We have an integrator who fits out small inspection vehicles, each for one customer's site: moorings, shellfish beds, harbour floors. They want a tracked crawler that drives on the seabed, steered from the shore, with a live driving view. We'd make about five a year. These are small-budget customers, so keep it cheap to build and let them repair it themselves.

It works in salt water down to 5 m, on sand and loose stones, in calm water and not in surf. On a firm bottom, 25 mm stones must pass between the tracks without touching. It should do 0.5 m/s in still water and run for 45 minutes on a charge. One person carries it from the van, so no more than 13 kg. It has to fit a locker 750 mm long, 600 mm wide and 450 mm high, with the tether laid down.

The integrator supplies the float with the radios, and the tether: 8 mm thick, with a strong braid and six cores for supply, ground, two drive signals and a video pair. People will haul the crawler out by that tether, so reckon with a 250 N snatch. They also fit their own action camera in its dive case, on the usual mount with 3 mm fingers and an M5 screw, and a dive torch with a 36 mm body, a 58 mm head and 170 mm length. Allow for 1 kg of kit on the camera mount. Both have their own batteries. If the signal drops out, it must stop.

The designer's answer:

**What the seabed asks of it**

Weight is wanted under water for grip and unwanted on land. I estimate 20 N of drag at 0.5 m/s. With a friction of 0.7 between cleats and sand, the crawler must weigh at least 20 / 0.7 = 29 N submerged. On land I allow 11 kg, so each track carries 54 N.

The other loads are a 250 N snatch on the tether, half a bar of pressure at 5 m, and sand in everything that moves.

**A flooded frame, with one small dry box**

A dry hull filling the space between the tracks, say 480 x 120 x 80 mm, displaces 4.6 litres. It would need nearly 5 kg more steel ballast than a small battery box does. That makes some 16 kg, over the limit. So the frame floods, and only the battery with its board and the driving camera stay dry.

The frame is a 6 mm varnished plywood floor with a nylon spine on it. The floor slides into jaws on the two drives at the rear. A stainless plate, 180 x 110 x 6 mm, lies under its front. It adds about 8 N submerged, for 33 N in all and 0.7 x 33 = 23 N of grip. Without it, grip would be about 17 N, less than the drag.

**Tracks that run on sliders**

Moulded belts would need tooling that five crawlers a year can't pay for. Each track is 56 printed PETG links at 24 mm pitch and 200 mm width, with 24 mm cleats. The links print flat, so that the pull runs along the layers. They turn on the plain shoulders of 3 mm stainless screws, and a damaged link can be changed alone.

Road wheels would add rows of bearings in the sand. Instead, each run slides on a crowned nylon plate, 320 x 72 mm. At a friction of 0.3 this costs 0.3 x 33 = 10 N under water, which the drives can spare. The crown puts the middle of the track 17 mm below its ends, so that it turns on a short patch of ground. The price is that the crawler can rock.

Two flat TPU frames, 4 mm thick, carry each slider and allow 14.5 mm of travel. They are routed from sheet. The sliders and their rails are sintered, being longer than our filament printer's bed.

**Torque from a small wet motor**

The sprocket has 14 teeth and a pitch radius of 53.9 mm. One turn moves the track 336 mm, so 0.5 m/s needs 90 rpm. Under water each track needs about (20 + 10) / 2 = 15 N, or 0.8 N m. Turning on a beach is harder: 0.7 x 54 + 0.3 x 54 = 54 N, or 2.9 N m.

A 150 W outrunner gives 0.2 N m at its peak. Driving the sprocket directly, it would pull 3.7 N. Three stages of 17 to 39 teeth and one of 12 to 29 give 29.2 to 1. At 80 per cent efficiency that is 0.2 x 29.2 x 0.8 = 4.7 N m, which the controller's current limit holds to 4. The track then pulls 4 / 0.0539 = 74 N. Three equal stages would need a last wheel of 37 teeth at module 2, 77 mm over its teeth, and the housing is 74 mm high.

The motor turns at 2,630 rpm for 90 at the sprocket. Unloaded it would reach 300 x 11.1 = 3,330 rpm.

The output shaft is 12 mm stainless in two sealed 6001 bearings. With 30 N of track tension, the sprocket pulls on it with 74 + 2 x 30 = 134 N, 26 mm outside the outer bearing's middle. That bends the shaft with 134 x 26 / 170 = 20 MPa. A 4 mm acetal pin between shaft and hub is meant to shear in a sudden jam, before the nylon gears break.

**Letting the gears get wet**

A dry gearbox would need a seal that stays tight in sand. I let the gear room and the motor flood, with coated windings and polymer bushes. Covers keep out stones and most of the sand. Sand dropped by the track falls through a walled chute, past the gears. Slots below drain the room, and slits under the cover's eave take the jet of a rinsing hose. Silt and some fine sand still get in, and their wear on gears and bushes must be tested before release.

**Tension at the front**

The idlers sit on stub axles in the ends of a 20 mm aluminium tube. Two M5 screws draw the tube forward in its carriers. Acetal liners serve as their nuts and keep stainless steel off the aluminium. The tube has 19 mm of travel. Taking out one link moves the idler back by 12 mm, so a worn track can be shortened and tightened again.

**Keeping half a bar out**

Filament prints may leak between layers, so the battery box is milled from acetal. Eight M4 screws squeeze a 2 mm O-ring into a 1.5 mm groove, by 25 per cent. At 5 m the water presses the lid shut with 0.05 x 98 x 82 = 400 N. A relief valve lets out gas from the battery.

The driving camera has a resin pod with a bonded 4 mm acrylic window. Over a 58 mm opening the window is stressed to about 0.287 x 0.05 x 58² / 4² = 3 MPa.

**The tether and what hangs on the mast**

A ribbed clamp with four screws holds the tether to the head of a sintered nylon mast, so the connector takes no pull. A sprung wire holds the slack clear of the tracks. It stands in a soft polyurethane tendon that is meant to fold, so that the pull acts at the mast's head.

The action camera's buckle sticks to the top of the pod. The torch is tied to a 32 mm PVC boom.

**Wiring and bought parts**

Motors, potted controllers, bearings, battery, glands and connectors are bought. The three-cell pack holds 11.1 x 5 = 55 Wh, behind a 15 A fuse. A sealed switch cuts both drives, and the controllers stop when their signal does. Each motor lead has a sealed plug, so a motor can be changed without touching the box.

**Building and servicing it**

With five a year, our mechanical pieces are printed, or cut or bent from stock, without moulds. The drives are built on the rear spacer, then spine and floor go in. The front axle, controllers, box and suspension follow, then the mast. The tracks are closed with the front axle let off. To reach the gears, the track is opened, and sprocket, hub, cover and outer plate come off. A motor change means taking the drive off the frame. The box's lid comes off with the mast in place.

**Check against the brief**

- Size: met, against 750 x 600 x 450 mm. Length is 655 mm with the idlers fully forward, width 520 mm, and height 400 mm with the tether and its wire folded down.
- Mass: met, at 11 of 13 kg with every printed wall counted as solid and the ballast in. The nominal 8 kg in the specification is too low for that build.
- Stones of 25 mm: met on a firm bottom. The gap is 49 mm standing level on unloaded springs, and about 30 mm with the wheel ends down.
- Speed: to be tested. The gearing gives 0.5 m/s, but 23 N of grip against 20 N of drag is a thin margin; if it slips, it needs more ballast.
- Running time: not shown yet. 60 W for 45 minutes takes 45 of the 55 Wh, but the flooded motors' losses in it must be measured.
- Depth of 5 m: to be tested, box and pod both.
- Hauling by the tether: to be tested at 250 N, for the clamp's grip, the nylon mast and the screws that hold it to the floor. The mast's legs must be thickened first: a level 250 N, with the tracks jammed, gives 250 x 102 / 384 = 66 MPa above the cross bar, against 48 for sintered nylon. That counts on no help from the stay glued to the camera pod.
- Kit of 1 kg on the camera mount: to be tested over stones.
- Camera, torch and tether: met; the mount takes 3 mm fingers and M5, the boom is notched for 36 mm, and the clamp grooved for 8 mm.
- Stop on lost signal, steering and live view: to be tested with the integrator's float. The controllers stop when their pulses do, so its receiver must cut the pulses when the radio link drops.
- Cost: not costed; quotes are needed. No piece that we make needs a mould.
- Own repairs: tracks and drives unscrew. The driving camera is bonded in, so a spare pod or a screwed window is needed.

The weakest point is stability. A level pull on the tether, 350 mm up, tips the crawler at about 33 x 252 / 350 = 24 N, if its cleats hold, and rocks it on its crowned sliders well before that. More ballast would help, but every kilogram is carried on land. This stays open: the tether's pull under way must be worked out, and the clamp lowered if it comes close. TPU also creeps, so the crawler should be stored on a block under its floor.

design.py (build123d, millimetres) builds the pieces and their assembly, and ends with product, the parts list, where each made piece names the folder of its shop programs. Its other words: bodies: what moves as one, the first standing still; joins: how the copies of a body hold; joints: a tree, each at 0 in the pose drawn; holds_by: the pair that keeps a setting, or hand, or load; stops: copies that meet at the end of a range; couples: gears, screws, belts and cables; rolls: how it runs on the floor; springs: their two ends; cables: drawn only; order: each copy with the way it comes from, and how far; show: about six seconds of the product at work; along: threaded on before the wire is fixed; in_place: wound, tied or threaded where it sits; carries: the load of its use; yearly: how many are made in a year; spec: the ratings, loads, sizes and flows of such a product; drives: what moves each axis; tools: tool points with their payload. Part 1 of 4:

FILE: design.py
"""Tethered seabed crawler on two printed link tracks. The front points to -x, the left track lies at -y."""
import functools
import math

from build123d import *


# Chassis sizes count z from the axle line and y outward from the centre plane.
LEFT, RIGHT = SIDES = (-1, 1)
UP, DOWN, OUT, FORWARD, AFT = (0, 0, 1), (0, 0, -1), (0, 1, 0), (-1, 0, 0), (1, 0, 0)
STANDING, HANGING = (Align.CENTER, Align.CENTER, Align.MIN), (Align.CENTER, Align.CENTER, Align.MAX)

# Thread-forming screws for plastics
SCREW_D, PILOT, CLEAR, HEAD_D, HEAD_H, HEAD_ROOM, SUNK_D = 3, 2.4, 3.4, 5.5, 2.2, 6.5, 6
STUBBY, SHORT, SUNK, LONG, SUNK_LONG, LONGEST = 8, 10, 12, 16, 20, 22

# Fits in printed pieces
PLAY, SLIP = 0.3, 0.1  # room between printed faces, and round a pin in a reamed hole
SMALL_PRESS, PRESS, SEAT_PRESS = 0.01, 0.05, 0.08  # interference on the shank of a grooved pin, on gear pins and bushes, and on the idlers' bearings
SEAT_SLIP = 0.02  # H7: the output bearings' outer rings slide into their seats by hand
SKIN, AIR_HOLE = 2.4, 4  # wall round hidden pockets, and the holes by which their air leaves

# Track
PITCH, LINKS, TEETH, TRACK_W, TRACK_Y = 24, 56, 14, 200, 160
LINK_IN, SLAT_T, SLAT_FROM, SLAT_TO, SLAT_CORNER = 4.6, 1.2, 7.5, 29.5, 5
CLEAT_H, CLEAT_FLAT, DIP, DIP_OUT, DIP_IN = 24, 83, 3.5, 42, 32
CLEAT_SECTIONS = [(30, 3.8, 1.8, 3), (DIP_OUT, 4.8, 2.6, 3), (70, 4.2, 2.4, 2.5), (TRACK_W / 2, 2, 1.2, 1.5)]  # distance from the link's middle, thickness at root and tip, radius of the root's blend
KNUCKLE_R, WINDOW, FORK, TONGUE, EAR, HINGE_BORE = 4, 10.4, 24, 35, 38, 3.3
CLEAT_KNEE, CLEAT_TAPER, EAR_RIB = 12, 7, 15
HINGE_D, HINGE_SHOULDER, HINGE_THREAD, HINGE_TIP, HINGE_NUT = 3, 20, 2.5, 4, 5  # shoulder screw 3 x 20 with an M2.5 end; its nut across flats
HINGE_HEAD_Y, NUT_SOCKET = EAR + PLAY, 1.6
NUT_SEAT = HINGE_HEAD_Y - HINGE_SHOULDER
ORANGE_LINKS, FIRST_ORANGE = 24, {LEFT: 30, RIGHT: 37}
PITCH_R = PITCH / 2 / math.sin(math.pi / TEETH)

# Sprocket and idler
SPROCKET_X, SPROCKET_TURN = 251, -7
WHEEL_W, TIP_R, ROOT_R, TIP_BEVEL = 20, 57.5, 47.9, 2.5
TOOTH_GAP = [(ROOT_R, 3.5), (51.5, 5.2), (58, 10.6)]
SPROCKET_WINDOWS, WINDOW_IN, WINDOW_OUT, BOLT_R, BOLT_SEAT = 7, 23, 41, 14, 14.4
SPROCKET_GROOVES, IDLER_GROOVES, GROOVE_DEPTH = [(26, 9), (36.5, 9)], [(44, 4)], 16.5  # radius and width
SPOKES, SPOKE_T, IDLER_RIM_R, IDLER_HUB_R, RIM_HOLE = 6, 3.6, 40, 18, 3

# Suspension
BLOCK_X, BLOCK_L, BLOCK_H, RAIL_W, BLOCK_SEAT = -25, 134, 36, 14, 8
BLOCK_EYES = [(x, 11.5) for x in (-58.5, -19.5, 19.5, 58.5)]
RAIL_EYES = [(-132, 49), (-41, 52), (41, 52), (132, 49)]
BLOCK_SCREW_X, SLIDER_SCREW_X, SLIDER_DRAIN_X = (-49.5, -19, 19, 49.5), (-122, -55, 55, 122), (-100, 100)
RIB_W, SPRING_T, EYE_R, ARCH_Z, RAIL_WAIST, SLIDER_TRAVEL = 4.2, 4, 6, 42, 53.4, 14.5
RIB_FILLET = 1.2  # left by the cutter
CROWN, CROWN_R, RUN_R, SLIDER_L, SLIDER_W, SLIDER_T, LIP_FROM, LIP_Z = 65, 2400, 2700, 320, 72, 3.5, 140, 56
FOOT_L, FOOT_Y, FOOT_T, RAMP_Y, FOOT_TONGUE = 172, 90, 6, 120, 10
FOOT_POCKETS = [(-53, -40), (-30, -1), (1, 30), (40, 53)]
AXLE_Z = CROWN + CLEAT_H

# Floor, spine and rear spacer
FLOOR_Z, FLOOR_T, FLOOR_FRONT, FLOOR_Y, FLOOR_TAIL, FLOOR_R = -16, 6, -243, 140, 14, 4
UNDER = FLOOR_Z - FLOOR_T
SPINE_FRONT, SPINE_W, SPINE_H, SPINE_SCREW_X, TENON = -52, 14, 35, (-43, 40, 140), 12
SPACER_FRONT, SPACER_WALL, TOW_HOLE = -42, 2.4, 14
SPACER_WEB, SPACER_LUG, SPACER_LUG_Y = 1.8, 11, 45
BALLAST_X, BALLAST_L, BALLAST_W, BALLAST_T, BALLAST_R = -143, 180, 110, 6, 10

# Drive; x counts from the sprocket's axis
HOUSING_R, HOUSING_FRONT, HOUSING_IN, HOUSING_OUT, WEB, RIM, RIM_W = 37, -186, 58, 143, 4, 3, 10
JAW_L, JAW_UNDER, JAW_OVER, BEVEL, PLATE_IN, WALL_GAP = 23, 4, 8, 23, 132, 0.2
COVER_T, COVER_IN, COVER_LAP, COVER_STEP, FLOOD_SLOT, SLOT_L, SLOT_W = 2.7, 55, 40, -30, (-138, 112), 18, 6
COVER_WEB, COVER_WEB_X, COVER_WEB_Y = 1.6, -126, (70, 130)
CHUTE_Y, CHUTE_MOUTH, CHUTE_WALL = 96, 12, 1.2
DRAIN_X, DRAIN_Y, DRAIN_W = (-165, -118, -62, -6), (74, 126), 2.5
RINSE_SLITS, RINSE_H, CAN_PORT = [(-103, -79), (-73, -44)], 1.5, (12, 1)
MODULE, PINION_Z, WHEEL_Z, SHIFT, BACKLASH = 1.25, 17, 39, 0.3, 0.15  # the first three stages; pinions are shifted out and wheels in
LAST_MODULE, LAST_PINION_Z, OUTPUT_Z, OUTPUT_RIM_R = 2, 12, 29, 21  # the last stage
WHEEL_FACE, OUTPUT_FACE, PINION_FACE, FIRST_WHEEL_Y, STAGE_STEP, WHEEL_RIM_R = 12, 18, 15, 70, 14, 18.5
CENTRES, LAST_CENTRES = MODULE * (PINION_Z + WHEEL_Z) / 2, LAST_MODULE * (LAST_PINION_Z + OUTPUT_Z) / 2
STAGES = [WHEEL_Z / PINION_Z] * 3 + [OUTPUT_Z / LAST_PINION_Z]
MOTOR_X = -3 * CENTRES - LAST_CENTRES
GEAR_L, LAST_GEAR_L = WHEEL_FACE + PINION_FACE, WHEEL_FACE + 1 + OUTPUT_FACE
GEARS = [(MOTOR_X + (k + 1) * CENTRES, FIRST_WHEEL_Y + k * STAGE_STEP, length) for k, length in enumerate((GEAR_L, GEAR_L, LAST_GEAR_L))]
OUTPUT_Y = GEARS[-1][1] + LAST_GEAR_L - OUTPUT_FACE
PIN_D, PIN_L, PIN_SEAT, BUSH_D, BUSH_L, BOSS_R, END_PLAY = 6, 45, 8, 8, 10, 7, 0.6
PIN_REACH = PIN_L - PIN_SEAT + 1  # from a gear's inner face to the floor of its pin's socket in the outer plate
PINION_Y, PINION_W, PINION_L, PINION_HUB, GRUB_AT = 69, 15, 22, 14, 18.5
OUT_BEARING, IDLER_BEARING = (12, 28, 8), (8, 22, 7)  # 6001 and 608
OUT_SHOULDER, IDLER_SHOULDER = 17.1, 12.5  # diameters of their inner rings
BEARING_Y, BEARING_BOSS_R, RING_RELIEF = (60, 130), 19, 0.8
SHAFT_SEAL, SHAFT_SEAL_Y, SEAL_PRESS, SEAL_LIP = (12, 18, 3), 139, 0.1, 0.15
SHAFT_D, SHAFT_MID_D, SHAFT_SLIP_D, SHAFT_END, CROSS_PIN, GEAR_PIN_L = 12, 14, 11.97, 168, 4, 30
SHAFT_SEAT_D = 12.01  # k6 under the bearings
GEAR_PIN_Y, HUB_PIN_Y, SHEAR_PIN_D = OUTPUT_Y + 4, 155, 4
SHAFT_PINS = [(GEAR_PIN_Y, CROSS_PIN), (HUB_PIN_Y, SHEAR_PIN_D - PRESS)]  # holes for the steel pin, m6, and for the acetal one
HUB_Y, HUB_D, HUB_T, HUB_BOSS, HUB_L, SHEAR_PIN_L = 144, 35, 6, 20, 17, 19
CLIP_GROOVE_D, CLIP_GROOVE_W, CLIP_D, CLIP_T, CLIP_MOUTH, HUB_PLAY = 9, 1.15, 18.5, 1.1, 7.6, 0.2  # DIN 6799 9
CLIP_Y = HUB_Y + HUB_L + HUB_PLAY
POSTS, POST_R = [(x, s * z) for x, z in ((-125.5, 29), (-24, 29)) for s in SIDES], 4
SPACER_SCREWS = [(x, s * z) for x, z in ((-35, 21), (20, 20)) for s in SIDES]
MOTOR_D, MOTOR_L, MOTOR_SHAFT, MOTOR_FLAT, MOTOR_PCD = 50, 27, 5, 2, 25
CAN_SIDE, CAN_D, CAN_L, CAN_BORE, CAN_SCREWS, LID_T, LID_SCREW_R = 72, 78, 36, 60, 59, 3, 34.5
LEAD_HOLE, LEAD_AT, LEAD_SEAL_D, LEAD_SEAL_L, PHASE_D, PHASE_PITCH, CAN_ROOM_R = 9.2, 6.5, 10, 6, 2, 2.8, 34

# Front axle; x counts from the idlers' axis
TUBE_D, TUBE_WALL, TUBE_Y, SLEEVE_D = 20, 2, 143, 24
TUBE_SEAT, LINER_L, LINER_FLANGE, LINER_MARK, TUBE_HOLE, TUBE_DRAIN, TUBE_DRAIN_Y = 16.2, 68, 4, 2, 8, 5, 69
STUB_Y, SLEEVE_PLAY = TUBE_Y + LINER_FLANGE, 0.2
PLUG_SEAT, PLUG_D, PLUG_L, STUB_FLANGE, STUB_SHOULDER, STUB_STEP, STUB_L = 11, 11.02, 28, 15, 12, 1.5, 32
LINER_LAND = PLUG_L - LINER_FLANGE  # the liner is tight in the tube only round the stub axle's plug
COLLAR_D, COLLAR_W, COLLAR_SCREW_Z = 16, 8, 4.5
COLLAR_NOSE = 1
CARRIER_Y, CARRIER_W, CARRIER_R, CARRIER_NOSE, CARRIER_L, CARRIER_TOE = 83, 42, 26, -6, 113, 13
CARRIER_SEAM_Y, CARRIER_SEAM_END, CARRIER_VENT_X, SEAM_W, SEAM_DEPTH = 12, 30, 72, 0.6, 0.3
TAKE_UP, LET_OFF, TENSION_SEAT, TENSION_L, TENSION_PITCH, TENSION_WASHER = 8, 11, -31, 50, 0.8, (5.3, 10, 1)
CARRIER_WALL, CARRIER_RIB, NOSE_WALL, KEEPER_NUT_H, KEEPER_ROOM = 3.6, 8, 6, 6.2, 18

# Mast
MAST_X, MAST_LEAN, MAST_H, MAST_T, LEG_W, LEG_Y, HEAD_Y, HEAD_Z, BAR_Z, BAR_Y = -63, 3, 258, 12, 8, 50, 10, 219, 150, 27
STRUT_FOOT_X, STRUT_W, STRUT_T = -224, 10, 7
STAND_W, STAND_T, STAND_FRONT, STAND_REAR, STAND_KNEE = 32, 4, -164, -119, 82
DRIVER_D, DRIVER_WAY, POST_WINDOW_Z, POST_WINDOW_H = 7, 160, 10, 20
POD_AT, POD_TILT, POD_L, POD_W, POD_H, POD_WALL, POD_SILL, PANE_T = (-165, 0, 180), 20, 60, 68, 70, 4, 8, 4
POD_R, BRACKET_W, PAD, PAD_T, POD_BACK, POD_LIP = 4, 12, 25, 1.5, 2, 1
PANE_RIM, PANE_GAP, INSERT_HOLE, INSERT_L = 1.5, 0.2, 4, 4
PANE = (POD_H - 2 * (PANE_RIM + PANE_GAP), POD_W - 2 * (PANE_RIM + PANE_GAP), POD_R - PANE_RIM - PANE_GAP)
CRADLE_L, CRADLE_BACK, CAMERA_HOLES = POD_L - PANE_T - POD_WALL - 0.2, 18, [(s * 14, s * 14) for s in SIDES]
CAMERA_LEAD_D, CAMERA_LEAD_AT, POTTING_D, POTTING_H = 3, (-12, -12), 8, 12
DRIER, DRIER_AT = (22, 16, 5), (14, 16)
GUIDE_NOSE, GUIDE_HOLE_AT = 26, (14, 8)
STAY_RECESS, RECESS_DEPTH = [(46, 18), (58, 5), (54, 0), (46, 10)], 1
BOOM_X, BOOM_Z, BOOM_D, BOOM_WALL, BOOM_FROM, BOOM_TO, BOOM_TIE_Y = -139, 129, 32, 1.8, -36, 220, 31
BOOM_PIN_D, BOOM_PIN_L = 4, 40
TORCH_Y, TORCH_FRONT, TORCH_L, TORCH_D, TORCH_HEAD, BEZEL_D, BEZEL_L = 150, -216, 170, 36, 52, 58, 26
SADDLE = 3.5  # the torch lies this deep in the boom
TORCH_Z = BOOM_Z + (BOOM_D + TORCH_D) / 2 - SADDLE
CASE_L, CASE_W, CASE_H, CASE_X, CASE_Z, FINGER, FINGER_R = 34, 78, 60, -4, 8.5, 3, 7.5  # action camera mount: 3 mm fingers, M5
LENS_Y, LENS_Z, LENS_SIDE, CASE_FRONT = -18, CASE_Z + 39, 39, CASE_X - CASE_L / 2
PORT_L, PORT_GLASS, LATCH_W, SHUTTER_Y, BUTTON_D = 9, (29, 28, 3), 60, 19, 10
PIVOT_X, PIVOT_Z, CAMERA_RANGE = -19, 31, [-112, 76]
TETHER_D, ROD_D, ROD_RISE, ROD_R, ROD_BEND, ROD_RUN, ROD_TIES = 8, 2.5, 14, 15, 43, 160, (84, 156)
HOOK_R, HOOK_BEND, HOOK_LEG = 5, 90, 5
TENDON_D, TENDON_SEAT, TENDON_FREE, TENDON_GRIP, TENDON_HOLE, TENDON_BITE = 6, 14, 10, 12, 2.4, 0.5
TENDON_L = TENDON_SEAT + TENDON_FREE + TENDON_GRIP
CLAMP_H, CLAMP_T, CLAMP_GAP, CLAMP_SCREW_AT, HEAD_TIES = 36, 12, 0.6, (14.5, 29), (9, 20)  # screws and ties count from the mast's top; the sleeve is squared off for its screws
CLAMP_RIBS, CLAMP_RIB_PITCH, CLAMP_BITE, CLAMP_MOUTH, CLAMP_FLARE = 5, 5, 0.7, 7, 1.2
TIE_T, TIE_W, WRAP_L = 1.2, 4.8, 16

# Electrics
ESC_X, ESC_Y, ESC_L, ESC_W, ESC_H = -96, 72, 78, 28, 16
PHASE_PLUG_AT, PHASE_PLUG_D, PHASE_PLUG_L, PHASE_PLUG_PITCH, PHASE_PLUG_RISE = (16, 57, 8), 5, 28, 5.5, 15
# The battery box lies between the tracks. Its keel stands on the floor beside the spine and holds the pack; its bay reaches over the spine and holds the board
BOX_AT, BOX_H, BOX_WALL, BOX_LID = (6, 0, FLOOR_Z), 80, 4, 8
BAY_L, BAY_W, BAY_R, BAY_UNDER, FLANGE_W, FLANGE_T, FLANGE_R = 92, 76, 8.5, 36, 12.5, 10, 18
BOX_L, BOX_W, BODY_L, BODY_W, BODY_R = BAY_L + 2 * FLANGE_W, BAY_W + 2 * FLANGE_W, BAY_L + 2 * BOX_WALL, BAY_W + 2 * BOX_WALL, BAY_R + BOX_WALL
WELL_L, WELL_W, KEEL_L, LEDGE, LEDGE_W = 67, 25, 84, 47, 10
WELL_AT, KEEL_W = ((BODY_L - KEEL_L) / 2, (BAY_W - WELL_W) / 2), WELL_W + 2 * BOX_WALL
SEAL_CORD, SEAL_OUT, GROOVE_W, GROOVE_H = 2, 3, 2.6, 1.5
LID_CORNER_SCREWS, LID_SIDE_SCREWS, LID_FRONT_SCREW_Y = (99, 83), (108, 92), -14  # the front one lies aside, so that a driver passes the mast's bracket
BOX_FEET, BOARD_SCREWS, LID_WASHER = (75, 14), (78, 28), (4.3, 9, 0.8)
LID_SCREW_L, LID_HOLE, FOOT_DRILL, BOARD_DRILL = 20, 4.5, 11, 7
BOARD_Y, BOARD_L, BOARD_W, BOARD_T, BOARD_CORNER, BOARD_HOLE = -14, 86, 46, 1.6, 3, 3.2
GLAND_Z, GLAND_Y, GLAND_SEAL, SEAL_GAP = 59, 21, (12, 16, 1.5), 1.2  # each sealing washer is squeezed by a fifth
TETHER_AT, SWITCH_AT, CHARGE_AT, SWITCH_BODY = (-35, 19), (20, -20), (-27, -19), (29, 16, 18)
TETHER_SOCKET_H, COUPLING_L, CONNECTOR_H = 10, 6, 32  # M12 x 1 to IEC 61076-2-101
CHARGE_PINS = (3.5, 3.5)
BUSH_HOLE, GLAND_NUT_T = 12.2, 2.8  # for the M12 glands in the wall, and the switch
BOX_DRIER_Z = 58
CELL_D, PACK_L, PACK_T, FOAM, FOAM_R = 22, 73, 24, (50, 16, 4), 3  # three upright 21700 cells in their sleeve
SOCKETS = {"J1": (29, 16), "J2": (-6, 16), "J3": (-20, 3), "J4": (-20, 16), "J5": (-17, -17), "J6": (-31, -7), "J7": (-31, 17), "J8": (-31.5, 5), "J9": (0, -17), "J10": (31, 6)}  # on the board, their pins' tails between the ledges
POWER_PLUGS, POWER_PLUG, SIGNAL_PLUG_H = ("J1", "J2", "J3", "J4"), (10.2, 5.2, 17.5), 9.8  # XT30 and JST XH pairs, mated
SIGNAL_PLUGS = {"J5": 6, "J6": 2, "J7": 2, "J8": 3, "J9": 4, "J10": 2}  # poles
SOCKET_TURNS, POWER_PINS, POWER_PIN_HOLE = {"J1": 180, "J10": 90}, 5, 2.7


def polar(r, angle, centre=(0, 0)):
    return centre[0] + r * math.cos(math.radians(angle)), centre[1] + r * math.sin(math.radians(angle))


def hinge_line(idler_x):
    """The line on which the hinges lie: up round the sprocket, forward over the slider, round the idler and back."""
    run = [(BLOCK_X + x, CROWN + LINK_IN + 0.05 - x * x / (2 * RUN_R)) for x in range(LIP_FROM, -LIP_FROM - 1, -2)]

    def wrap(reach, z):
        end = 180 - math.degrees(math.atan2(z, reach) + math.acos(PITCH_R / math.hypot(reach, z)))
        return [polar(PITCH_R, end * k / 200) for k in range(201)]

    rear = [(SPROCKET_X + x, z) for x, z in wrap(SPROCKET_X - run[0][0], run[0][1])]
    front = [(idler_x - x, z) for x, z in wrap(run[-1][0] - idler_x, run[-1][1])]
    upper = rear + run + front[::-1]
    return upper + [(x, -z) for x, z in upper[-2:0:-1]] + rear


def hinges(idler_x):
    """The hinges of one loop, a pitch apart."""
    found, line = [polar(PITCH_R, SPROCKET_TURN, (SPROCKET_X, 0))], hinge_line(idler_x)
    for a, b in zip(line, line[1:]):
        while len(found) <= LINKS and math.dist(found[-1], b) >= PITCH:
            ex, ez = ((q - p) / math.dist(a, b) for p, q in zip(a, b))
            dx, dz = found[-1][0] - a[0], found[-1][1] - a[1]
            along = dx * ex + dz * ez + math.sqrt(PITCH**2 - (dx * ez - dz * ex) ** 2)
            found.append((a[0] + along * ex, a[1] + along * ez))
    return found


def taut_idler():
    """Where the tension screws hold the idlers when the loop is closed and taut."""
    tight, slack = -SPROCKET_X - 5, -SPROCKET_X + 5
    for _ in range(24):
        middle = (tight + slack) / 2
        loop = hinges(middle)
        tight, slack = (tight, middle) if loop[-1][1] > loop[0][1] else (middle, slack)
    return middle


def at(point, way):
    """A place whose z points the given way."""
    return Location(Plane(origin=point, z_dir=way))


def abeam(s, x, y, z=0, turn=0):
    """A place on side s whose z points outward, turned anticlockwise as seen from the left."""
    return Pos(x, s * y, z) * Rot(0, -turn, 0) * Rot(-90 * s, 0, 0)


def grid(spacing):
    return [(a * spacing[0] / 2, b * spacing[1] / 2) for a in SIDES for b in SIDES]


def on_crown(x):
    """A place on a slider's running face."""
    return Pos(0, 0, CROWN - CROWN_R) * Rot(0, math.degrees(math.asin(x / CROWN_R)), 0) * Pos(0, 0, CROWN_R)


IDLER_X = taut_idler()
HINGES = hinges(IDLER_X)
IDLER_TURN = math.degrees(math.atan2(HINGES[LINKS // 2][1], HINGES[LINKS // 2][0] - IDLER_X))
LINK_PLACES = [Location(Plane((a[0], 0, a[1]), x_dir=(b[0] - a[0], 0, b[1] - a[1]), z_dir=(b[1] - a[1], 0, a[0] - b[0]))) for a, b in zip(HINGES, HINGES[1:])]
ORANGE = {s: [(FIRST_ORANGE[s] + k) % LINKS for k in range(ORANGE_LINKS)] for s in SIDES}
BLACK = {s: [k for k in range(LINKS) if k not in ORANGE[s]] for s in SIDES}
GEAR_TURNS = [SPROCKET_TURN * math.prod(-ratio for ratio in STAGES[k:]) for k in range(len(STAGES))]
PINION_TURN = {s: GEAR_TURNS[0] % (360 / PINION_Z) + (s == RIGHT) * (PINION_Z // 2) * 360 / PINION_Z for s in SIDES}  # in mesh, the set screw up

CHASSIS = Pos(0, 0, AXLE_Z)
MAST = Pos(MAST_X, 0, FLOOR_Z) * Rot(0, -MAST_LEAN, 0)
POD = Pos(POD_AT) * Rot(0, -POD_TILT, 0)
BUCKLE = POD * Pos(0, 0, POD_H / 2)
PIVOT = Pos((BUCKLE * Pos(PIVOT_X, 0, PIVOT_Z)).position)
TENDON = Pos(0, 0, MAST_H - TENDON_SEAT)
CLAMP = Pos(MAST_T / 2, 0, MAST_H)
ROD = MAST * Pos(0, 0, MAST_H + TENDON_FREE)
ROD_TOP = ROD * Pos(ROD_R, 0, ROD_RISE) * Rot(0, ROD_BEND, 0) * Pos(-ROD_R, 0, 0)
BOOM_PIN = at((STAND_REAR + STAND_T / 2, 0, BOOM_Z), AFT)
BOX = Pos(BOX_AT)
BOARD = BOX * Pos(0, BOARD_Y, LEDGE)
WALL_GLANDS = {s: Location(Plane((-BODY_L / 2, s * GLAND_Y, GLAND_Z), x_dir=OUT, z_dir=FORWARD)) for s in (LEFT, 0, RIGHT)}  # the camera's lies between those of the drives
RELIEF = Location(Plane((BODY_L / 2, GLAND_Y, GLAND_Z), x_dir=OUT, z_dir=AFT))  # under the flange's eave, on the pack's side and away from the board
WALL_BUSHES = [*WALL_GLANDS.values(), RELIEF]
PHASES = {-1: "yellow", 0: "red", 1: "black"}
PHASE_PLUGS = {(s, k): Pos(PHASE_PLUG_AT[0], s * (PHASE_PLUG_AT[1] + k * PHASE_PLUG_PITCH), PHASE_PLUG_AT[2]) * Rot(0, PHASE_PLUG_RISE - 90, 0) for s in SIDES for k in PHASES}

# Screws: the origin lies under the head, z points away from the work
COVER_SCREW_XY = [(-4, 63), (-108, 63), (-1, 138), (-77, 138), (-18, 49)]
COVER_R, REAR_SCREW_Y = HOUSING_R + COVER_T, COVER_SCREW_XY[-1][1]
COVER_SCREWS = {s: [at((x, s * y, w * COVER_R), (0, 0, w)) for w in (1, -1) for x, y in COVER_SCREW_XY] + [at((COVER_R, s * REAR_SCREW_Y, 0), AFT)] for s in SIDES}
JAW_SCREW_XY = [(HOUSING_FRONT + 12, y) for y in (80, 120)]
FLANGE_SCREW_XY, RAMP_SCREW_XY = ([(s * x, y) for s in SIDES] for x, y in ((79, 97), (35, 130)))
FOOT_SCREW_XY = [(BLOCK_X + x, s * y) for s in SIDES for x, y in FLANGE_SCREW_XY]
CARRIER_SCREW_XY = [(x, s * 13) for x in (36, 102) for s in SIDES]
STAND_SCREW_XY = [(x, s * 9) for x in (STAND_FRONT + 8, STAND_REAR - 8) for s in SIDES]
LEG_SCREW_XY = [(MAST_X, s * (LEG_Y - 5)) for s in SIDES]
KEEL_SCREW_XY = [(WELL_AT[0] + x, WELL_AT[1] + y) for x, y in grid(BOX_FEET)]
BOARD_SCREW_XY = [(x, BOARD_Y + y) for x, y in grid(BOARD_SCREWS)]
LID_SCREW_XY = grid(LID_CORNER_SCREWS) + [(s * LID_SIDE_SCREWS[0] / 2, y) for s, y in zip(SIDES, (LID_FRONT_SCREW_Y, 0))] + [(0, s * LID_SIDE_SCREWS[1] / 2) for s in SIDES]
FLOOR_SCREW_XY = (
    [(x, 0) for x in SPINE_SCREW_X]
    + [(BLOCK_X + x, s * y) for s in SIDES for x, y in RAMP_SCREW_XY]
    + [(IDLER_X + x, s * CARRIER_Y + y) for s in SIDES for x, y in CARRIER_SCREW_XY]
    + [(BOX_AT[0] + x, y) for x, y in KEEL_SCREW_XY]
)
MAST_SCREW_XY = STAND_SCREW_XY + LEG_SCREW_XY + [(STRUT_FOOT_X, s * (BAR_Y + STRUT_T / 2)) for s in SIDES]
BALLAST_HOLES = [(x - BALLAST_X, y) for x, y in MAST_SCREW_XY]
FLOOR_HOLES = FLOOR_SCREW_XY + FOOT_SCREW_XY + MAST_SCREW_XY + [(SPROCKET_X + x, s * y) for s in SIDES for x, y in JAW_SCREW_XY]
TIE_HOLES, TIE_HOLE = [(ESC_X, s * ESC_Y + w * (ESC_W + TIE_T) / 2) for s in SIDES for w in SIDES], 6
# Windows in the floor, under the carriers and the blocks' feet, flood and drain their pockets: middle, length and width
FLOOR_WINDOWS = [((x, s * y), length, width) for s in SIDES for x, y, length, width in ((round(IDLER_X) + 69, CARRIER_Y, 44, 26), (BLOCK_X, 107, 120, 24))]
TENON_SCREW = at((SPACER_FRONT + TENON / 2, 0, FLOOR_Z - 7), DOWN)
POD_SCREWS = [at((-15, s * 8, -POD_H / 2 - STAND_T), DOWN) for s in SIDES]
LEAD_OUTLET = Location(Plane((-CAN_BORE / 2, 0, LEAD_AT), x_dir=OUT, z_dir=FORWARD))
POD_INSERTS = [p * Pos(0, 0, -STAND_T) for p in POD_SCREWS]
POD_OUTLET = at((POD_L / 2, *CAMERA_LEAD_AT), AFT)
STRUT_SCREWS = [at((0, s * (BAR_Y + STRUT_T), BAR_Z), (0, s, 0)) for s in SIDES]
STAY_SCREW, GUIDE_SCREW = at((MAST_T / 2 - 2.5, 0, HEAD_Z + 8), AFT), at((12, 0, BAR_Z), AFT)
CLAMP_SCREWS = [at((CLAMP_T, s * (HEAD_Y - SCREW_D), -z), AFT) for s in SIDES for z in CLAMP_SCREW_AT]
ROD_INSERT = at((0, -HEAD_Y, MAST_H - 5.5), (0, -1, 0))


def side(y):
    """The plane of a side view at y."""
    return Plane.XZ.offset(-y)


def seen(place, x, z):
    """A point of a place, in the side view."""
    point = (place * Pos(x, 0, z)).position
    return point.X, point.Z


def outline(*points, mode=Mode.ADD):
    return Polygon(*points, align=None, mode=mode)


def span(x0, x1, y0, y1, mode=Mode.ADD):
    return outline((x0, y0), (x1, y0), (x1, y1), (x0, y1), mode=mode)


def bar(a, b, width, mode=Mode.ADD):
    """A round-ended bar from a to b, in the open sketch."""
    with Locations(((a[0] + b[0]) / 2, (a[1] + b[1]) / 2)):
        SlotCenterToCenter(math.dist(a, b), width, rotation=math.degrees(math.atan2(b[1] - a[1], b[0] - a[0])), mode=mode)


def holes(places, d, depth, over=0):
    """Holes from `over` above each place to `depth` below it, in the open part."""
    with Locations(*[place * Pos(0, 0, over) for place in places]):
        Cylinder(d / 2, depth + over, align=HANGING, mode=Mode.SUBTRACT)


def sunk_holes(places, depth):
    holes(places, CLEAR, depth)
    holes(places, SUNK_D, 0, 1)
    with Locations(*places):
        Cone(SCREW_D / 2, SUNK_D / 2, (SUNK_D - SCREW_D) / 2, align=HANGING, mode=Mode.SUBTRACT)


def from_below(points):
    return [at((x, y, UNDER), DOWN) for x, y in points]


def disc(d, z0, z1, mode=Mode.ADD):
    with Locations((0, 0, z0)):
        Cylinder(d / 2, z1 - z0, align=STANDING, mode=mode)


def turned(*profile):
    """The half section (r, z) of a round piece."""
    with BuildSketch(Plane.XZ) as section:
        outline(*profile)
    return section.sketch


def other_hand(part):
    with BuildPart() as mirrored:
        mirror(part, about=Plane.XZ)
    return mirrored.part


# ---------------------------------------------------------------- tracks and wheels

def make_track_link():
    """Hinges at x = 0 and x = PITCH; z points away from the loop. A track's whole 74 N on one cleat's tip gives 17 MPa across the layers."""
    base, top, half = -LINK_IN, CLEAT_H - LINK_IN, TRACK_W / 2
    face, bar_to = base + SLAT_T, PITCH - SLAT_FROM
    with BuildPart() as link:
        for y, root, tip, blend in [(-y, *sizes) for y, *sizes in CLEAT_SECTIONS[::-1]] + CLEAT_SECTIONS:
            with BuildSketch(side(y)) as blade:  # the cleat thins toward its tip and its ends, and blends into the slat
                outline((SLAT_FROM, base), (bar_to + 2, base), (bar_to + 2, face), (SLAT_FROM + root, face), (SLAT_FROM + tip, top), (SLAT_FROM, top))
                fillet(blade.vertices().sort_by_distance((SLAT_FROM + root, face, 0))[0], blend)
        loft(ruled=True)
        with BuildSketch(Plane.YZ.offset(SLAT_FROM)):  # its outline
            edge = [(WINDOW, 0), (WINDOW, base), (half, base), (half, face + 1.5), (half - CLEAT_TAPER, face + CLEAT_KNEE), (CLEAT_FLAT, top), (DIP_OUT, top), (DIP_IN, top - DIP)]
            outline(*edge, *[(-y, z) for y, z in edge[::-1]])
        extrude(amount=PITCH, dir=AFT, mode=Mode.INTERSECT)
        with BuildSketch(Plane.XY.offset(base)) as slat:
            span(SLAT_FROM, SLAT_TO, -half, half)
            fillet(slat.vertices().group_by(Axis.X)[-1], SLAT_CORNER)
            span(PITCH - KNUCKLE_R - 1.2, SLAT_TO, -EAR, EAR, Mode.SUBTRACT)
            span(0, SLAT_TO, -WINDOW, WINDOW, Mode.SUBTRACT)
        extrude(amount=SLAT_T)
        with BuildSketch(Plane.XZ):  # the bar that the sprocket's teeth push
            outline((SLAT_FROM + 1.2, base), (bar_to - 1.2, base), (bar_to, -2), (bar_to - 1, 0), (SLAT_FROM, 2), (SLAT_FROM, -2))
        extrude(amount=FORK, both=True)
        neck = KNUCKLE_R - 0.4
        for x, way, y0, y1, at_eye, at_cleat in ((PITCH, 1, WINDOW, FORK, 0, 0), (0, -1, FORK + PLAY, TONGUE - PLAY, neck, neck), (PITCH, 1, TONGUE, EAR, neck, EAR_RIB)):
            with BuildSketch(side(y0), side(-y1)):  # knuckles; the ears rise as ribs behind the cleat
                outline((SLAT_FROM + 1, base), (x + way, base), (x + way * 2.8, -2.8), (x, at_eye), (SLAT_FROM + 1, at_cleat))
                with Locations((x, 0)):
                    Circle(KNUCKLE_R)
                with Locations((x - way * (HINGE_BORE - HINGE_D) / 2, 0)):  # the pitch holds with the screw's shoulder drawn against the eyes
                    Circle(HINGE_BORE / 2, mode=Mode.SUBTRACT)
            extrude(amount=y1 - y0, dir=OUT)
        with BuildSketch(side(-NUT_SEAT)), Locations((PITCH, 0)):  # sockets grip the nuts: they neither turn, nor drop out before their screws go in
            RegularPolygon((HINGE_NUT - PRESS) / 2, 6, major_radius=False, rotation=30)
        extrude(amount=2 * NUT_SEAT, dir=OUT, mode=Mode.SUBTRACT)
        with BuildSketch(side(NUT_SOCKET - NUT_SEAT)):  # open pockets lead into them
            flat = (HINGE_NUT + PLAY) / 2
            with Locations((PITCH, 0)):
                RegularPolygon(flat, 6, major_radius=False, rotation=30)
            span(PITCH - flat, PITCH + flat, 0, KNUCKLE_R)
        extrude(amount=2 * (NUT_SEAT - NUT_SOCKET), dir=OUT, mode=Mode.SUBTRACT)
    return link.part


@functools.cache
def toothed_wheel():
    with BuildPart() as wheel:
        with BuildSketch() as teeth:
            Circle(TIP_R, mode=Mode.ADD)
            with PolarLocations(0, TEETH, 180 / TEETH):
                outline(*[(r, -w) for r, w in TOOTH_GAP], *TOOTH_GAP[::-1], mode=Mode.SUBTRACT)
            fillet([v for v in teeth.vertices() if math.hypot(v.X, v.Y) > TIP_R - 0.1 and abs(v.Y) > 0.1], 2.5)
        extrude(amount=WHEEL_W)
        for z, way in ((0, 1), (WHEEL_W, -1)):
            revolve(turned((TIP_R - TIP_BEVEL, z), (TIP_R + 1, z), (TIP_R + 1, z + way * (TIP_BEVEL + 1))), Axis.Z, mode=Mode.SUBTRACT)
    return wheel.part


def gabled(grooves):
    """Grooves in a wheel's inner face, roofed so that they print without support"""
    with BuildSketch(Plane.XZ) as section:
        for r, width in grooves:
            half = width / 2
            outline((r - half, 0), (r + half, 0), (r + half, GROOVE_DEPTH - half), (r, GROOVE_DEPTH), (r - half, GROOVE_DEPTH - half))
    return section.sketch


def make_sprocket():
    seat = CLIP_Y + CLIP_GROOVE_W - HUB_Y - HUB_T + PLAY
    with BuildPart() as sprocket:
        add(toothed_wheel())
        with BuildSketch() as windows:
            with PolarLocations(0, SPROCKET_WINDOWS):
                outline((WINDOW_IN, -5.5), (WINDOW_OUT, -13.5), (WINDOW_OUT, 13.5), (WINDOW_IN, 5.5))
            fillet(windows.vertices(), 6)
        extrude(amount=WHEEL_W, mode=Mode.SUBTRACT)
        revolve(turned((0, 0), (HUB_BOSS / 2 + 0.7, 0), (HUB_BOSS / 2 + 0.1, 0.6), (HUB_BOSS / 2 + 0.1, seat), (SHAFT_D / 2 + PLAY, seat + 4), (SHAFT_D / 2 + PLAY, WHEEL_W), (0, WHEEL_W)), Axis.Z, mode=Mode.SUBTRACT)
        revolve(gabled(SPROCKET_GROOVES), Axis.Z, mode=Mode.SUBTRACT)
        bolts = [Pos(*polar(BOLT_R, 90 * k), BOLT_SEAT) for k in range(4)]
        holes(bolts, CLEAR, BOLT_SEAT)
        holes(bolts, HEAD_ROOM, 0, WHEEL_W)
    return sprocket.part


def make_idler():
    seat, width = IDLER_BEARING[1] - SEAT_PRESS, IDLER_BEARING[2]
    with BuildPart() as idler:
        add(toothed_wheel())
        with BuildSketch() as windows:
            Circle(IDLER_RIM_R)
            Circle(IDLER_HUB_R, mode=Mode.SUBTRACT)
            with PolarLocations(IDLER_RIM_R / 2, SPOKES):
                Rectangle(IDLER_RIM_R + 2, SPOKE_T, mode=Mode.SUBTRACT)
            fillet(windows.vertices(), 3)
        extrude(amount=WHEEL_W, mode=Mode.SUBTRACT)
        revolve(gabled(IDLER_GROOVES), Axis.Z, mode=Mode.SUBTRACT)
        with PolarLocations(IDLER_GROOVES[0][0], SPOKES, 180 / SPOKES):  # holes in the rim, between the spokes
            Cylinder(RIM_HOLE / 2, WHEEL_W, align=STANDING, mode=Mode.SUBTRACT)
        half = [(0, 0), (seat / 2 + 0.5, 0), (seat / 2, 0.5), (seat / 2, width), (seat / 2 - 1.5, width + 1.5)]
        revolve(turned(*half, *[(r, WHEEL_W - z) for r, z in half[::-1]]), Axis.Z, mode=Mode.SUBTRACT)
    return idler.part


# ---------------------------------------------------------------- suspension

def crown_band(outer, inner, half):
    """The part of a slider's side view that lies between two depths under its running face."""
    with BuildSketch() as band:
        with Locations((0, CROWN - CROWN_R)):
            Circle(CROWN_R - outer)
            Circle(CROWN_R - inner, mode=Mode.SUBTRACT)
        span(-half, half, 0, CROWN + 1, Mode.INTERSECT)
    return band.sketch


def make_slider():
    # Sliders, rails, spine and mast frame are longer than the filament printer's bed and are sintered in nylon
    outer, inner, tip = seen(on_crown(LIP_FROM), 0, 0), seen(on_crown(LIP_FROM), 0, -SLIDER_T), SLIDER_L / 2
    with BuildPart() as slider:
        with BuildSketch(Plane.XZ):
            with BuildLine():
                for (x, z), crown, end in ((outer, CROWN, LIP_Z), (inner, CROWN - SLIDER_T, LIP_Z - 1.6)):
                    ThreePointArc((-x, z), (0, crown), (x, z))
                    for s in SIDES:
                        TangentArc((s * x, z), (s * tip, end), tangent=(s, -LIP_FROM / CROWN_R))
                for s in SIDES:
                    Line((s * tip, LIP_Z), (s * tip, LIP_Z - 1.6))
            make_face()
        extrude(amount=SLIDER_W / 2, both=True)
        chamfer([e for e in slider.edges().filter_by(GeomType.CIRCLE) if max(v.Z for v in e.vertices()) > outer[1] - 0.1], 1)
        sunk_holes([on_crown(x) for x in SLIDER_SCREW_X], SLIDER_T + 1)
        holes([on_crown(x) for x in SLIDER_DRAIN_X], 5, 1.5, 1)
    return slider.part


def make_slider_rail():
    (mid_x, mid_z), (end_x, end_z) = RAIL_EYES[2:]
    with BuildPart() as rail:
        with BuildSketch(Plane.XZ) as profile:
            edge = [(mid_x - 20, RAIL_WAIST), (mid_x - 6, mid_z - EYE_R), (end_x + 7, end_z - EYE_R), (end_x + 7, CROWN)]
            outline(*edge, *[(-x, z) for x, z in edge[::-1]])
            fillet(profile.vertices().filter_by_position(Axis.Y, 0, RAIL_WAIST + 1), EYE_R)
            add(crown_band(SLIDER_T, CROWN / 2, SLIDER_L / 2), mode=Mode.INTERSECT)
        extrude(amount=RAIL_W / 2, both=True)
        holes([at((x, RAIL_W / 2, z), OUT) for x, z in RAIL_EYES], PILOT, RAIL_W)
        holes([on_crown(x) for x in SLIDER_SCREW_X], PILOT, CROWN / 2)
        for a, b in zip(SLIDER_SCREW_X[::2], SLIDER_SCREW_X[1::2]):  # pockets under the slider
            with BuildSketch(Plane.XY.offset(mid_z - EYE_R + 1)):
                bar((a + 9, 0), (b - 9, 0), RAIL_W - 4)
            extrude(amount=CROWN, mode=Mode.SUBTRACT)
            holes([Pos((a + b) / 2, 0, CROWN)], AIR_HOLE, CROWN)
    return rail.part


def make_spring_frame():
    """TPU of 64 Shore D. A pair gives 1 to 4 mm under a track's 54 N on land; at the end of the travel its ribs are strained by 11%."""
    with BuildPart() as spring:
        with BuildSketch():
            inner, outer, middle, end = *BLOCK_EYES[2:], *RAIL_EYES[2:]
            ribs = [(outer, (92, 37), end), (outer, (41, 29), middle), (inner, (17.5, 33), middle)]
            for points in [[(s * x, z) for x, z in rib] for rib in ribs for s in SIDES] + [[(-16, 27), (0, ARCH_Z), (16, 27)]]:
                SlotArc(Edge.make_three_point_arc(*points), RIB_W)
            with Locations(*BLOCK_EYES, *RAIL_EYES):
                Circle(EYE_R)
            offset(amount=RIB_FILLET)
            offset(amount=-RIB_FILLET)
            with Locations(*BLOCK_EYES, *RAIL_EYES):
                Circle(CLEAR / 2, mode=Mode.SUBTRACT)
        extrude(amount=SPRING_T / 2, both=True)
    return spring.part


def make_centre_block():
    with BuildPart() as block:
        with BuildSketch():
            RectangleRounded(BLOCK_L, BLOCK_H, EYE_R)
            with Locations(*[(x, s * z) for x, z in BLOCK_EYES for s in SIDES]):
                Circle(PILOT / 2, mode=Mode.SUBTRACT)
        extrude(amount=RAIL_W)
        screws = [Pos(x, 0, BLOCK_SEAT) for x in BLOCK_SCREW_X]
        holes(screws, CLEAR, BLOCK_SEAT)
        holes(screws, HEAD_ROOM, 0, RAIL_W)
        with BuildSketch():  # pockets in the inner face, which flood past the foot's tongue
            for (a, _), (b, _), left, right in zip(BLOCK_EYES, BLOCK_EYES[1:], BLOCK_SCREW_X, BLOCK_SCREW_X[1:]):
                start, end = max(a + EYE_R, left + 5), min(b - EYE_R, right - 5)
                with Locations(((start + end) / 2, 0)), GridLocations((end - start + 1.2) / 2, 0, 2, 1):
                    RectangleRounded((end - start - 1.2) / 2, BLOCK_H - 2 * SKIN, 1)
        extrude(amount=RAIL_W - SKIN, mode=Mode.SUBTRACT)
    return block.part


def make_block_foot():
    face, top, tongue = TRACK_Y - RAIL_W / 2, FLOOR_Z + FOOT_T, FOOT_TONGUE / 2
    with BuildPart() as foot:
        with BuildSketch(Plane.YZ):
            outline((FOOT_Y, FLOOR_Z), (FLOOR_Y, FLOOR_Z), (face - 7, -tongue), (face, -tongue), (face, tongue), (face - 10, tongue), (RAMP_Y, top), (FOOT_Y, top))
        extrude(amount=FOOT_L / 2, both=True)
        with BuildSketch(side(FOOT_Y)):  # the ramp slopes off at both ends
            for s in SIDES:
                outline((s * (BLOCK_L / 2 - 11), tongue), (s * BLOCK_L / 2, top), (s * FOOT_L / 2, top), (s * FOOT_L / 2, tongue))
        extrude(amount=face - FOOT_Y, dir=OUT, mode=Mode.SUBTRACT)
        for a, b in FOOT_POCKETS:
            with BuildSketch(Plane.YZ.offset(a)):
                outline((FOOT_Y + SKIN, FLOOR_Z), (FLOOR_Y - SKIN, FLOOR_Z), (FLOOR_Y - SKIN, -2), (RAMP_Y + 1, top - SKIN), (FOOT_Y + SKIN, top - SKIN))
            extrude(amount=b - a, dir=AFT, mode=Mode.SUBTRACT)
        holes(from_below(FLANGE_SCREW_XY + RAMP_SCREW_XY), PILOT, 2 * LONG)
        holes([at((x, face, 0), OUT) for x in BLOCK_SCREW_X], PILOT, LONG - BLOCK_SEAT + 1)
    return foot.part


# ---------------------------------------------------------------- floor and front axle

def floor_outline():
    jaw = SPROCKET_X + HOUSING_FRONT
    edge = [(FLOOR_FRONT, FLOOR_Y - 20), (FLOOR_FRONT + 20, FLOOR_Y), (jaw + JAW_L, FLOOR_Y), (jaw + JAW_L, HOUSING_IN + 1), (jaw - 1, HOUSING_IN + 1), (jaw - 1, FLOOR_TAIL), (SPROCKET_X + SPACER_FRONT - 1, FLOOR_TAIL)]
    return [(x, -y) for x, y in edge] + edge[::-1]


def make_floor():
    with BuildPart() as floor:
        with BuildSketch() as plan:
            outline(*floor_outline())
            fillet(plan.vertices(), FLOOR_R)
            with Locations(*FLOOR_HOLES):
                Circle(CLEAR / 2, mode=Mode.SUBTRACT)
            with Locations(*TIE_HOLES):
                Circle(TIE_HOLE / 2, mode=Mode.SUBTRACT)
            for middle, length, width in FLOOR_WINDOWS:
                with Locations(middle):
                    RectangleRounded(length, width, FLOOR_R, mode=Mode.SUBTRACT)
        extrude(amount=FLOOR_T)
    return floor.part


def make_ballast_plate():
    """0.94 kg under the floor's front. With it the crawler weighs 33 N in sea water, midway between its axles, and grips with 23 N against 20 N of drag at full speed."""
    with BuildPart() as plate:
        with BuildSketch():
            RectangleRounded(BALLAST_L, BALLAST_W, BALLAST_R)
            with Locations(*BALLAST_HOLES):
                Circle(CLEAR / 2, mode=Mode.SUBTRACT)
        extrude(amount=BALLAST_T)
    return plate.part


def make_spine():
    rear = SPROCKET_X + SPACER_FRONT
    with BuildPart() as spine:
        with BuildSketch(Plane.XZ):
            span(SPINE_FRONT, rear, FLOOR_Z, FLOOR_Z + SPINE_H)
            span(rear, rear + TENON, FLOOR_Z, FLOOR_Z + TENON)
        extrude(amount=SPINE_W / 2, both=True)
        chamfer(spine.edges().group_by(Axis.Z)[-1] + spine.edges().group_by(Axis.X)[-1], 1)
        holes(from_below([(x, 0) for x in SPINE_SCREW_X]) + [Pos(SPROCKET_X, 0, 0) * TENON_SCREW], PILOT, FLOOR_T + SPINE_H)
        with BuildSketch(Plane.XY.offset(FLOOR_Z)):  # pockets from below
            stations = (*SPINE_SCREW_X, rear - 6)
            for a, b in zip(stations, stations[1:]):
                bar((a + 10, 0), (b - 10, 0), SPINE_W - 2 * SKIN)
        extrude(amount=SPINE_H - SKIN, mode=Mode.SUBTRACT)
    return spine.part


def carrier_view(inset=0):
    """The carrier's side view, or that of the room inside it."""
    toe, shoulder = FLOOR_Z + CARRIER_TOE - inset, polar(CARRIER_R - inset, 72, (CARRIER_NOSE + LET_OFF, 0))
    with BuildSketch() as view:
        with BuildLine():
            Polyline(shoulder, (0, FLOOR_Z), (CARRIER_L, FLOOR_Z), (CARRIER_L, toe - 2), (CARRIER_L - 2, toe))
            TangentArc((CARRIER_L - 2, toe), shoulder, tangent=(-1, 0.08))
        make_face()
        bar((CARRIER_NOSE, 0), (CARRIER_NOSE + LET_OFF, 0), 2 * (CARRIER_R - inset))
    return view.sketch

def make_idler_carrier():
    near, far = sorted({x for x, _ in CARRIER_SCREW_XY})
    slot_end = -TAKE_UP - TUBE_D / 2
    with BuildPart() as carrier:
        with BuildSketch(Plane.XZ):
            add(carrier_view())
            span(FLOOR_FRONT + SPROCKET_X, CARRIER_L, -CARRIER_R - 1, FLOOR_Z, Mode.SUBTRACT)
            bar((PLAY / 2 - TAKE_UP, 0), (LET_OFF - PLAY / 2, 0), TUBE_D + PLAY, Mode.SUBTRACT)
        extrude(amount=CARRIER_W / 2, both=True)
        chamfer([e for f in carrier.faces().filter_by(Axis.Y) for w in f.inner_wires() for e in w.edges()], 0.8)
        with BuildSketch(side(CARRIER_SEAM_Y)):  # seam over the hump
            span(CARRIER_NOSE - CARRIER_R / 2, CARRIER_SEAM_END, 0, CARRIER_R + 1)
            add(carrier_view(SEAM_DEPTH), mode=Mode.SUBTRACT)
        extrude(amount=SEAM_W, mode=Mode.SUBTRACT)
        with BuildSketch(Plane.XZ):  # hollow from below, with a rib at each pair of screws
            add(carrier_view(SKIN))
            span(slot_end - 1, near, -CARRIER_R - 1, 0)
            for a, b in ((-CARRIER_L, slot_end - 1), (near - CARRIER_RIB / 2, near + CARRIER_RIB / 2), (far - CARRIER_RIB / 2, CARRIER_L)):
                span(a, b, -CARRIER_R - 1, CARRIER_R, Mode.SUBTRACT)
        extrude(amount=CARRIER_W / 2 - CARRIER_WALL, both=True, mode=Mode.SUBTRACT)
        with BuildSketch(Plane.XZ):  # room for the tension screw's keeper nut, and for a spanner from below
            span(TENSION_SEAT + NOSE_WALL, 0, -CARRIER_R, KEEPER_ROOM / 3)
        extrude(amount=KEEPER_ROOM / 2, both=True, mode=Mode.SUBTRACT)
        holes([at((near + CARRIER_RIB / 2, 0, 7), AFT), Pos(0, 0, CARRIER_R)], AIR_HOLE, CARRIER_RIB)
        screw = [at((TENSION_SEAT, 0, 0), FORWARD)]
        holes(screw, 5.5, -TENSION_SEAT)
        holes(screw, TENSION_WASHER[1] + 4, 0, CARRIER_R)
        holes(from_below(CARRIER_SCREW_XY + [(CARRIER_VENT_X, y) for _, y in CARRIER_SCREW_XY[:2]]), PILOT, 2 * CARRIER_R)
    return carrier.part


def make_front_tube():
    """Anodised all over after machining; no stainless steel touches it."""
    with BuildPart() as tube:
        bore, seat_end = TUBE_D / 2 - TUBE_WALL, TUBE_Y - LINER_L - 2
        half = [(TUBE_D / 2, TUBE_Y), (TUBE_SEAT / 2 + 0.5, TUBE_Y), (TUBE_SEAT / 2, TUBE_Y - 0.5), (TUBE_SEAT / 2, seat_end), (bore, seat_end - 0.1)]
        revolve(turned(*half, *[(r, -z) for r, z in half[::-1]]), Axis.Z)
        holes([at((-TUBE_D / 2, 0, s * CARRIER_Y), FORWARD) for s in SIDES], TUBE_HOLE, TUBE_D)  # clear of the tension screws
        holes([at((0, TUBE_D / 2, s * TUBE_DRAIN_Y), OUT) for s in SIDES], TUBE_DRAIN, TUBE_D)  # it floods, drains and is rinsed inside the carriers
    return tube.part


def axle_liner_profile():
    """z counts from the tube's end."""
    r, slip = (TUBE_SEAT + SEAT_PRESS) / 2, (TUBE_SEAT - SLIP) / 2
    return [(slip - 0.5, -LINER_L), (slip, 1.5 - LINER_L), (slip, -LINER_LAND - 1), (r, -LINER_LAND), (r, 0), (SLEEVE_D / 2, 0), (SLEEVE_D / 2, LINER_FLANGE)]


def make_axle_liner():
    """Acetal. It holds the stub axle and is the tension screw's nut, and so keeps both off the aluminium.

    Its solid end slides into the tube, and only its hollow end is pressed. That closes its reamed seat, which then grips the stub axle.
    """
    seat, floor = PLUG_SEAT / 2, LINER_FLANGE - PLUG_L - 2
    with BuildPart() as liner:
        revolve(turned((0, -LINER_L), *axle_liner_profile(), (seat + 0.5, LINER_FLANGE), (seat, LINER_FLANGE - 0.5), (seat, floor), (0, floor - 2)), Axis.Z)
        holes([at((-TUBE_D / 2, 0, CARRIER_Y - TUBE_Y), FORWARD)], 5, TUBE_D)  # M5
        holes([at((-SLEEVE_D / 2, 0, LINER_FLANGE / 2), FORWARD)], LINER_MARK, 2 * LINER_MARK)  # in line with the thread: it clocks the liner in the press
    return liner.part


def make_axle_sleeve():
    """Between carrier and liner's flange; it takes the idler's side thrust."""
    length = TUBE_Y - CARRIER_Y - CARRIER_W / 2 - 2 * SLEEVE_PLAY
    bore = (TUBE_D + PLAY) / 2
    with BuildPart() as sleeve:
        revolve(turned((bore + 0.5, 0), (SLEEVE_D / 2, 0), (SLEEVE_D / 2, length), (bore + 0.5, length), (bore, length - 0.5), (bore, 0.5)), Axis.Z)
    return sleeve.part


def stub_axle_profile():
    plug, journal = PLUG_D / 2, IDLER_BEARING[0] / 2
    return [(plug - 0.5, -PLUG_L), (plug, 1.5 - PLUG_L), (plug, 0), (STUB_FLANGE / 2, 0), (STUB_FLANGE / 2, STUB_STEP), (STUB_SHOULDER / 2, STUB_STEP),
            (STUB_SHOULDER / 2, 2 * STUB_STEP), (journal, 2 * STUB_STEP), (journal, STUB_L - 0.5), (journal - 0.5, STUB_L)]


def make_stub_axle():
    """Its plug is knurled."""
    with BuildPart() as axle:
        revolve(turned((0, -PLUG_L), *stub_axle_profile(), (0, STUB_L)), Axis.Z)
    return axle.part


# ---------------------------------------------------------------- drives

def round_ended(front, r):
    """The side view of housing, cover and spacer: square in front, round about the sprocket's axis."""
    with BuildSketch() as view:
        with BuildLine():
            Polyline((0, r), (front, r), (front, -r), (0, -r))
            ThreePointArc((0, -r), (r, 0), (0, r))
        make_face()
    return view.sketch


def jaws(gap=0):
    """The side view of the block whose slot takes the floor."""
    with BuildSketch() as block:
        span(HOUSING_FRONT, HOUSING_FRONT + JAW_L + RIM, UNDER - JAW_UNDER - gap, FLOOR_Z + JAW_OVER + gap)
    return block.sketch


def corner(wall=0):
    """The plan of what the bevel takes off a drive's outer front corner, with the wall behind it."""
    reach = BEVEL + wall * math.sqrt(2)
    with BuildSketch() as plan:
        outline((HOUSING_FRONT, HOUSING_OUT), (HOUSING_FRONT, HOUSING_OUT - reach), (HOUSING_FRONT + reach, HOUSING_OUT))
        span(HOUSING_FRONT, 0, HOUSING_OUT - BEVEL, HOUSING_OUT, Mode.INTERSECT)
    return plan.sketch


def front_wall():
    """The housing's front wall, with the jaws that take the floor."""
    with BuildSketch() as wall:
        span(HOUSING_FRONT, HOUSING_FRONT + RIM, -HOUSING_R, HOUSING_R)
        add(jaws())
    return wall.sketch


def wall_rim(screws, posts=()):
    """The rim of a side wall, with its ribs, its bearing boss and the lugs for the cover's screws."""
    with BuildSketch() as rim:
        add(round_ended(HOUSING_FRONT, HOUSING_R))
        add(round_ended(HOUSING_FRONT + RIM, HOUSING_R - RIM), mode=Mode.SUBTRACT)
        add(front_wall())
        Circle(BEARING_BOSS_R)
        span(GEARS[0][0], HOUSING_R - 1, -RIM / 2, RIM / 2)
        for x, _, _ in GEARS:
            span(x - RIM / 2, x + RIM / 2, -HOUSING_R, HOUSING_R)
        for x, z in posts:
            span(x - POST_R / 2, x + POST_R / 2, z, math.copysign(HOUSING_R, z))
        with Locations(*[(x, s * (HOUSING_R - 6)) for x, _ in screws for s in SIDES]):
            Rectangle(8, 12)
    return rim.sketch


def floor_slot():
    with BuildSketch(side(HOUSING_IN)) as slot:
        span(HOUSING_FRONT, HOUSING_FRONT + JAW_L, UNDER - PLAY, FLOOR_Z)
        outline((HOUSING_FRONT, UNDER - PLAY - 0.8), (HOUSING_FRONT + 0.8, UNDER - PLAY), (HOUSING_FRONT + 0.8, FLOOR_Z), (HOUSING_FRONT, FLOOR_Z + 0.8))
    return slot.sketch


@functools.cache
def make_drive_housing_right():
    inside = HOUSING_IN + WEB
    with BuildPart() as housing:
        extrude(side(HOUSING_IN) * round_ended(HOUSING_FRONT, HOUSING_R), WEB, dir=OUT)
        with BuildSketch(side(HOUSING_IN + SKIN)):  # thinner between motor can and spacer
            span(MOTOR_X + CAN_SIDE / 2, SPACER_FRONT, -HOUSING_R, HOUSING_R)
        extrude(amount=WEB, dir=OUT, mode=Mode.SUBTRACT)
        for view, y in ((wall_rim(COVER_SCREW_XY[:2], POSTS), HOUSING_IN + RIM_W), (front_wall(), HOUSING_OUT - BEVEL - WALL_GAP), (jaws(), PLATE_IN - WALL_GAP)):
            extrude(side(HOUSING_IN) * view, y - HOUSING_IN, dir=OUT)
        with BuildSketch(side(inside)):  # posts that carry the outer plate
            with Locations(*POSTS):
                Circle(POST_R)
        extrude(amount=HOUSING_OUT - SKIN - inside, dir=OUT)
        for x, y, _ in GEARS:  # bosses for the gear pins
            with Locations(at((x, HOUSING_IN + SKIN, 0), OUT)):
                Cone(BOSS_R + 1.5, BOSS_R - 1, y - END_PLAY / 2 - HOUSING_IN - SKIN, align=STANDING)
            with Locations(at((x, y - END_PLAY / 2, 0), OUT)):
                Cone(PIN_D / 2 - 0.5, PIN_D / 2 + 0.5, 1, align=HANGING, mode=Mode.SUBTRACT)
            holes([at((x, y, 0), OUT)], PIN_D - PRESS, PIN_SEAT)
        extrude(floor_slot(), HOUSING_OUT, dir=OUT, mode=Mode.SUBTRACT)
        seat = at((0, BEARING_Y[0] + OUT_BEARING[2], 0), OUT)
        holes([seat], OUT_BEARING[1] + SEAT_SLIP, OUT_BEARING[2])
        holes([seat], OUT_BEARING[1] - 5, OUT_BEARING[2] + RING_RELIEF)  # the seat is blind toward the spacer, which is open to the sand
        with Locations(seat):
            Cone(OUT_BEARING[1] / 2 - 0.5, OUT_BEARING[1] / 2 + 0.5, 1, align=HANGING, mode=Mode.SUBTRACT)
        holes([at((MOTOR_X, inside, 0), OUT)], 10, WEB)
        with BuildSketch(side(HOUSING_IN)):  # the can floods and drains through the gear room, by a slit at its top and one at its bottom
            with Locations(*[(MOTOR_X, s * (CAN_ROOM_R - CAN_PORT[1] / 2)) for s in SIDES]):
                Rectangle(*CAN_PORT)
        extrude(amount=WEB, dir=OUT, mode=Mode.SUBTRACT)
        with BuildSketch(side(HOUSING_IN)):  # air leaves and the rinsing hose enters by slits under the cover's eave, where no sand falls
            for a, b in RINSE_SLITS:
                span(a, b, HOUSING_R - RINSE_H, HOUSING_R)
        extrude(amount=RIM_W, dir=OUT, mode=Mode.SUBTRACT)
        screws = [polar(MOTOR_PCD / 2, 45 + 90 * k, (MOTOR_X, 0)) for k in range(4)] + [(MOTOR_X + x, z) for x, z in grid((CAN_SCREWS, CAN_SCREWS))] + SPACER_SCREWS
        holes([at((x, inside, z), OUT) for x, z in screws], CLEAR, WEB)
        holes([at((x, HOUSING_OUT, z), OUT) for x, z in POSTS] + COVER_SCREWS[RIGHT], PILOT, SUNK + 1)
        jaw_screws = [at((x, y, UNDER - JAW_UNDER), DOWN) for x, y in JAW_SCREW_XY]
        holes(jaw_screws, PILOT, LONG + 3)
        holes(jaw_screws, CLEAR, JAW_UNDER + 1)
    return housing.part


def make_drive_housing_left():
    return other_hand(make_drive_housing_right())


def chute(wall=0):
    """A shaft from the cover's upper slot to its lower one. Sand that the track drops falls through it, walled off from the gears"""
    x, back, ridge = FLOOD_SLOT[0], HOUSING_OUT - SKIN + wall, CHUTE_Y - wall
    with BuildPart() as shaft:
        for s, width in zip(SIDES, (SLOT_W, CHUTE_MOUTH)):
            half = [(width / 2 + wall, back), (width / 2 + wall, ridge + (width + wall) / 2), (0.5 + wall / 2, ridge)]
            with BuildSketch(Plane.XY.offset(s * (HOUSING_R - WALL_GAP))):
                outline(*[(x + dx, y) for dx, y in half], *[(x - dx, y) for dx, y in half[::-1]])
        loft(ruled=True)
    return shaft.part
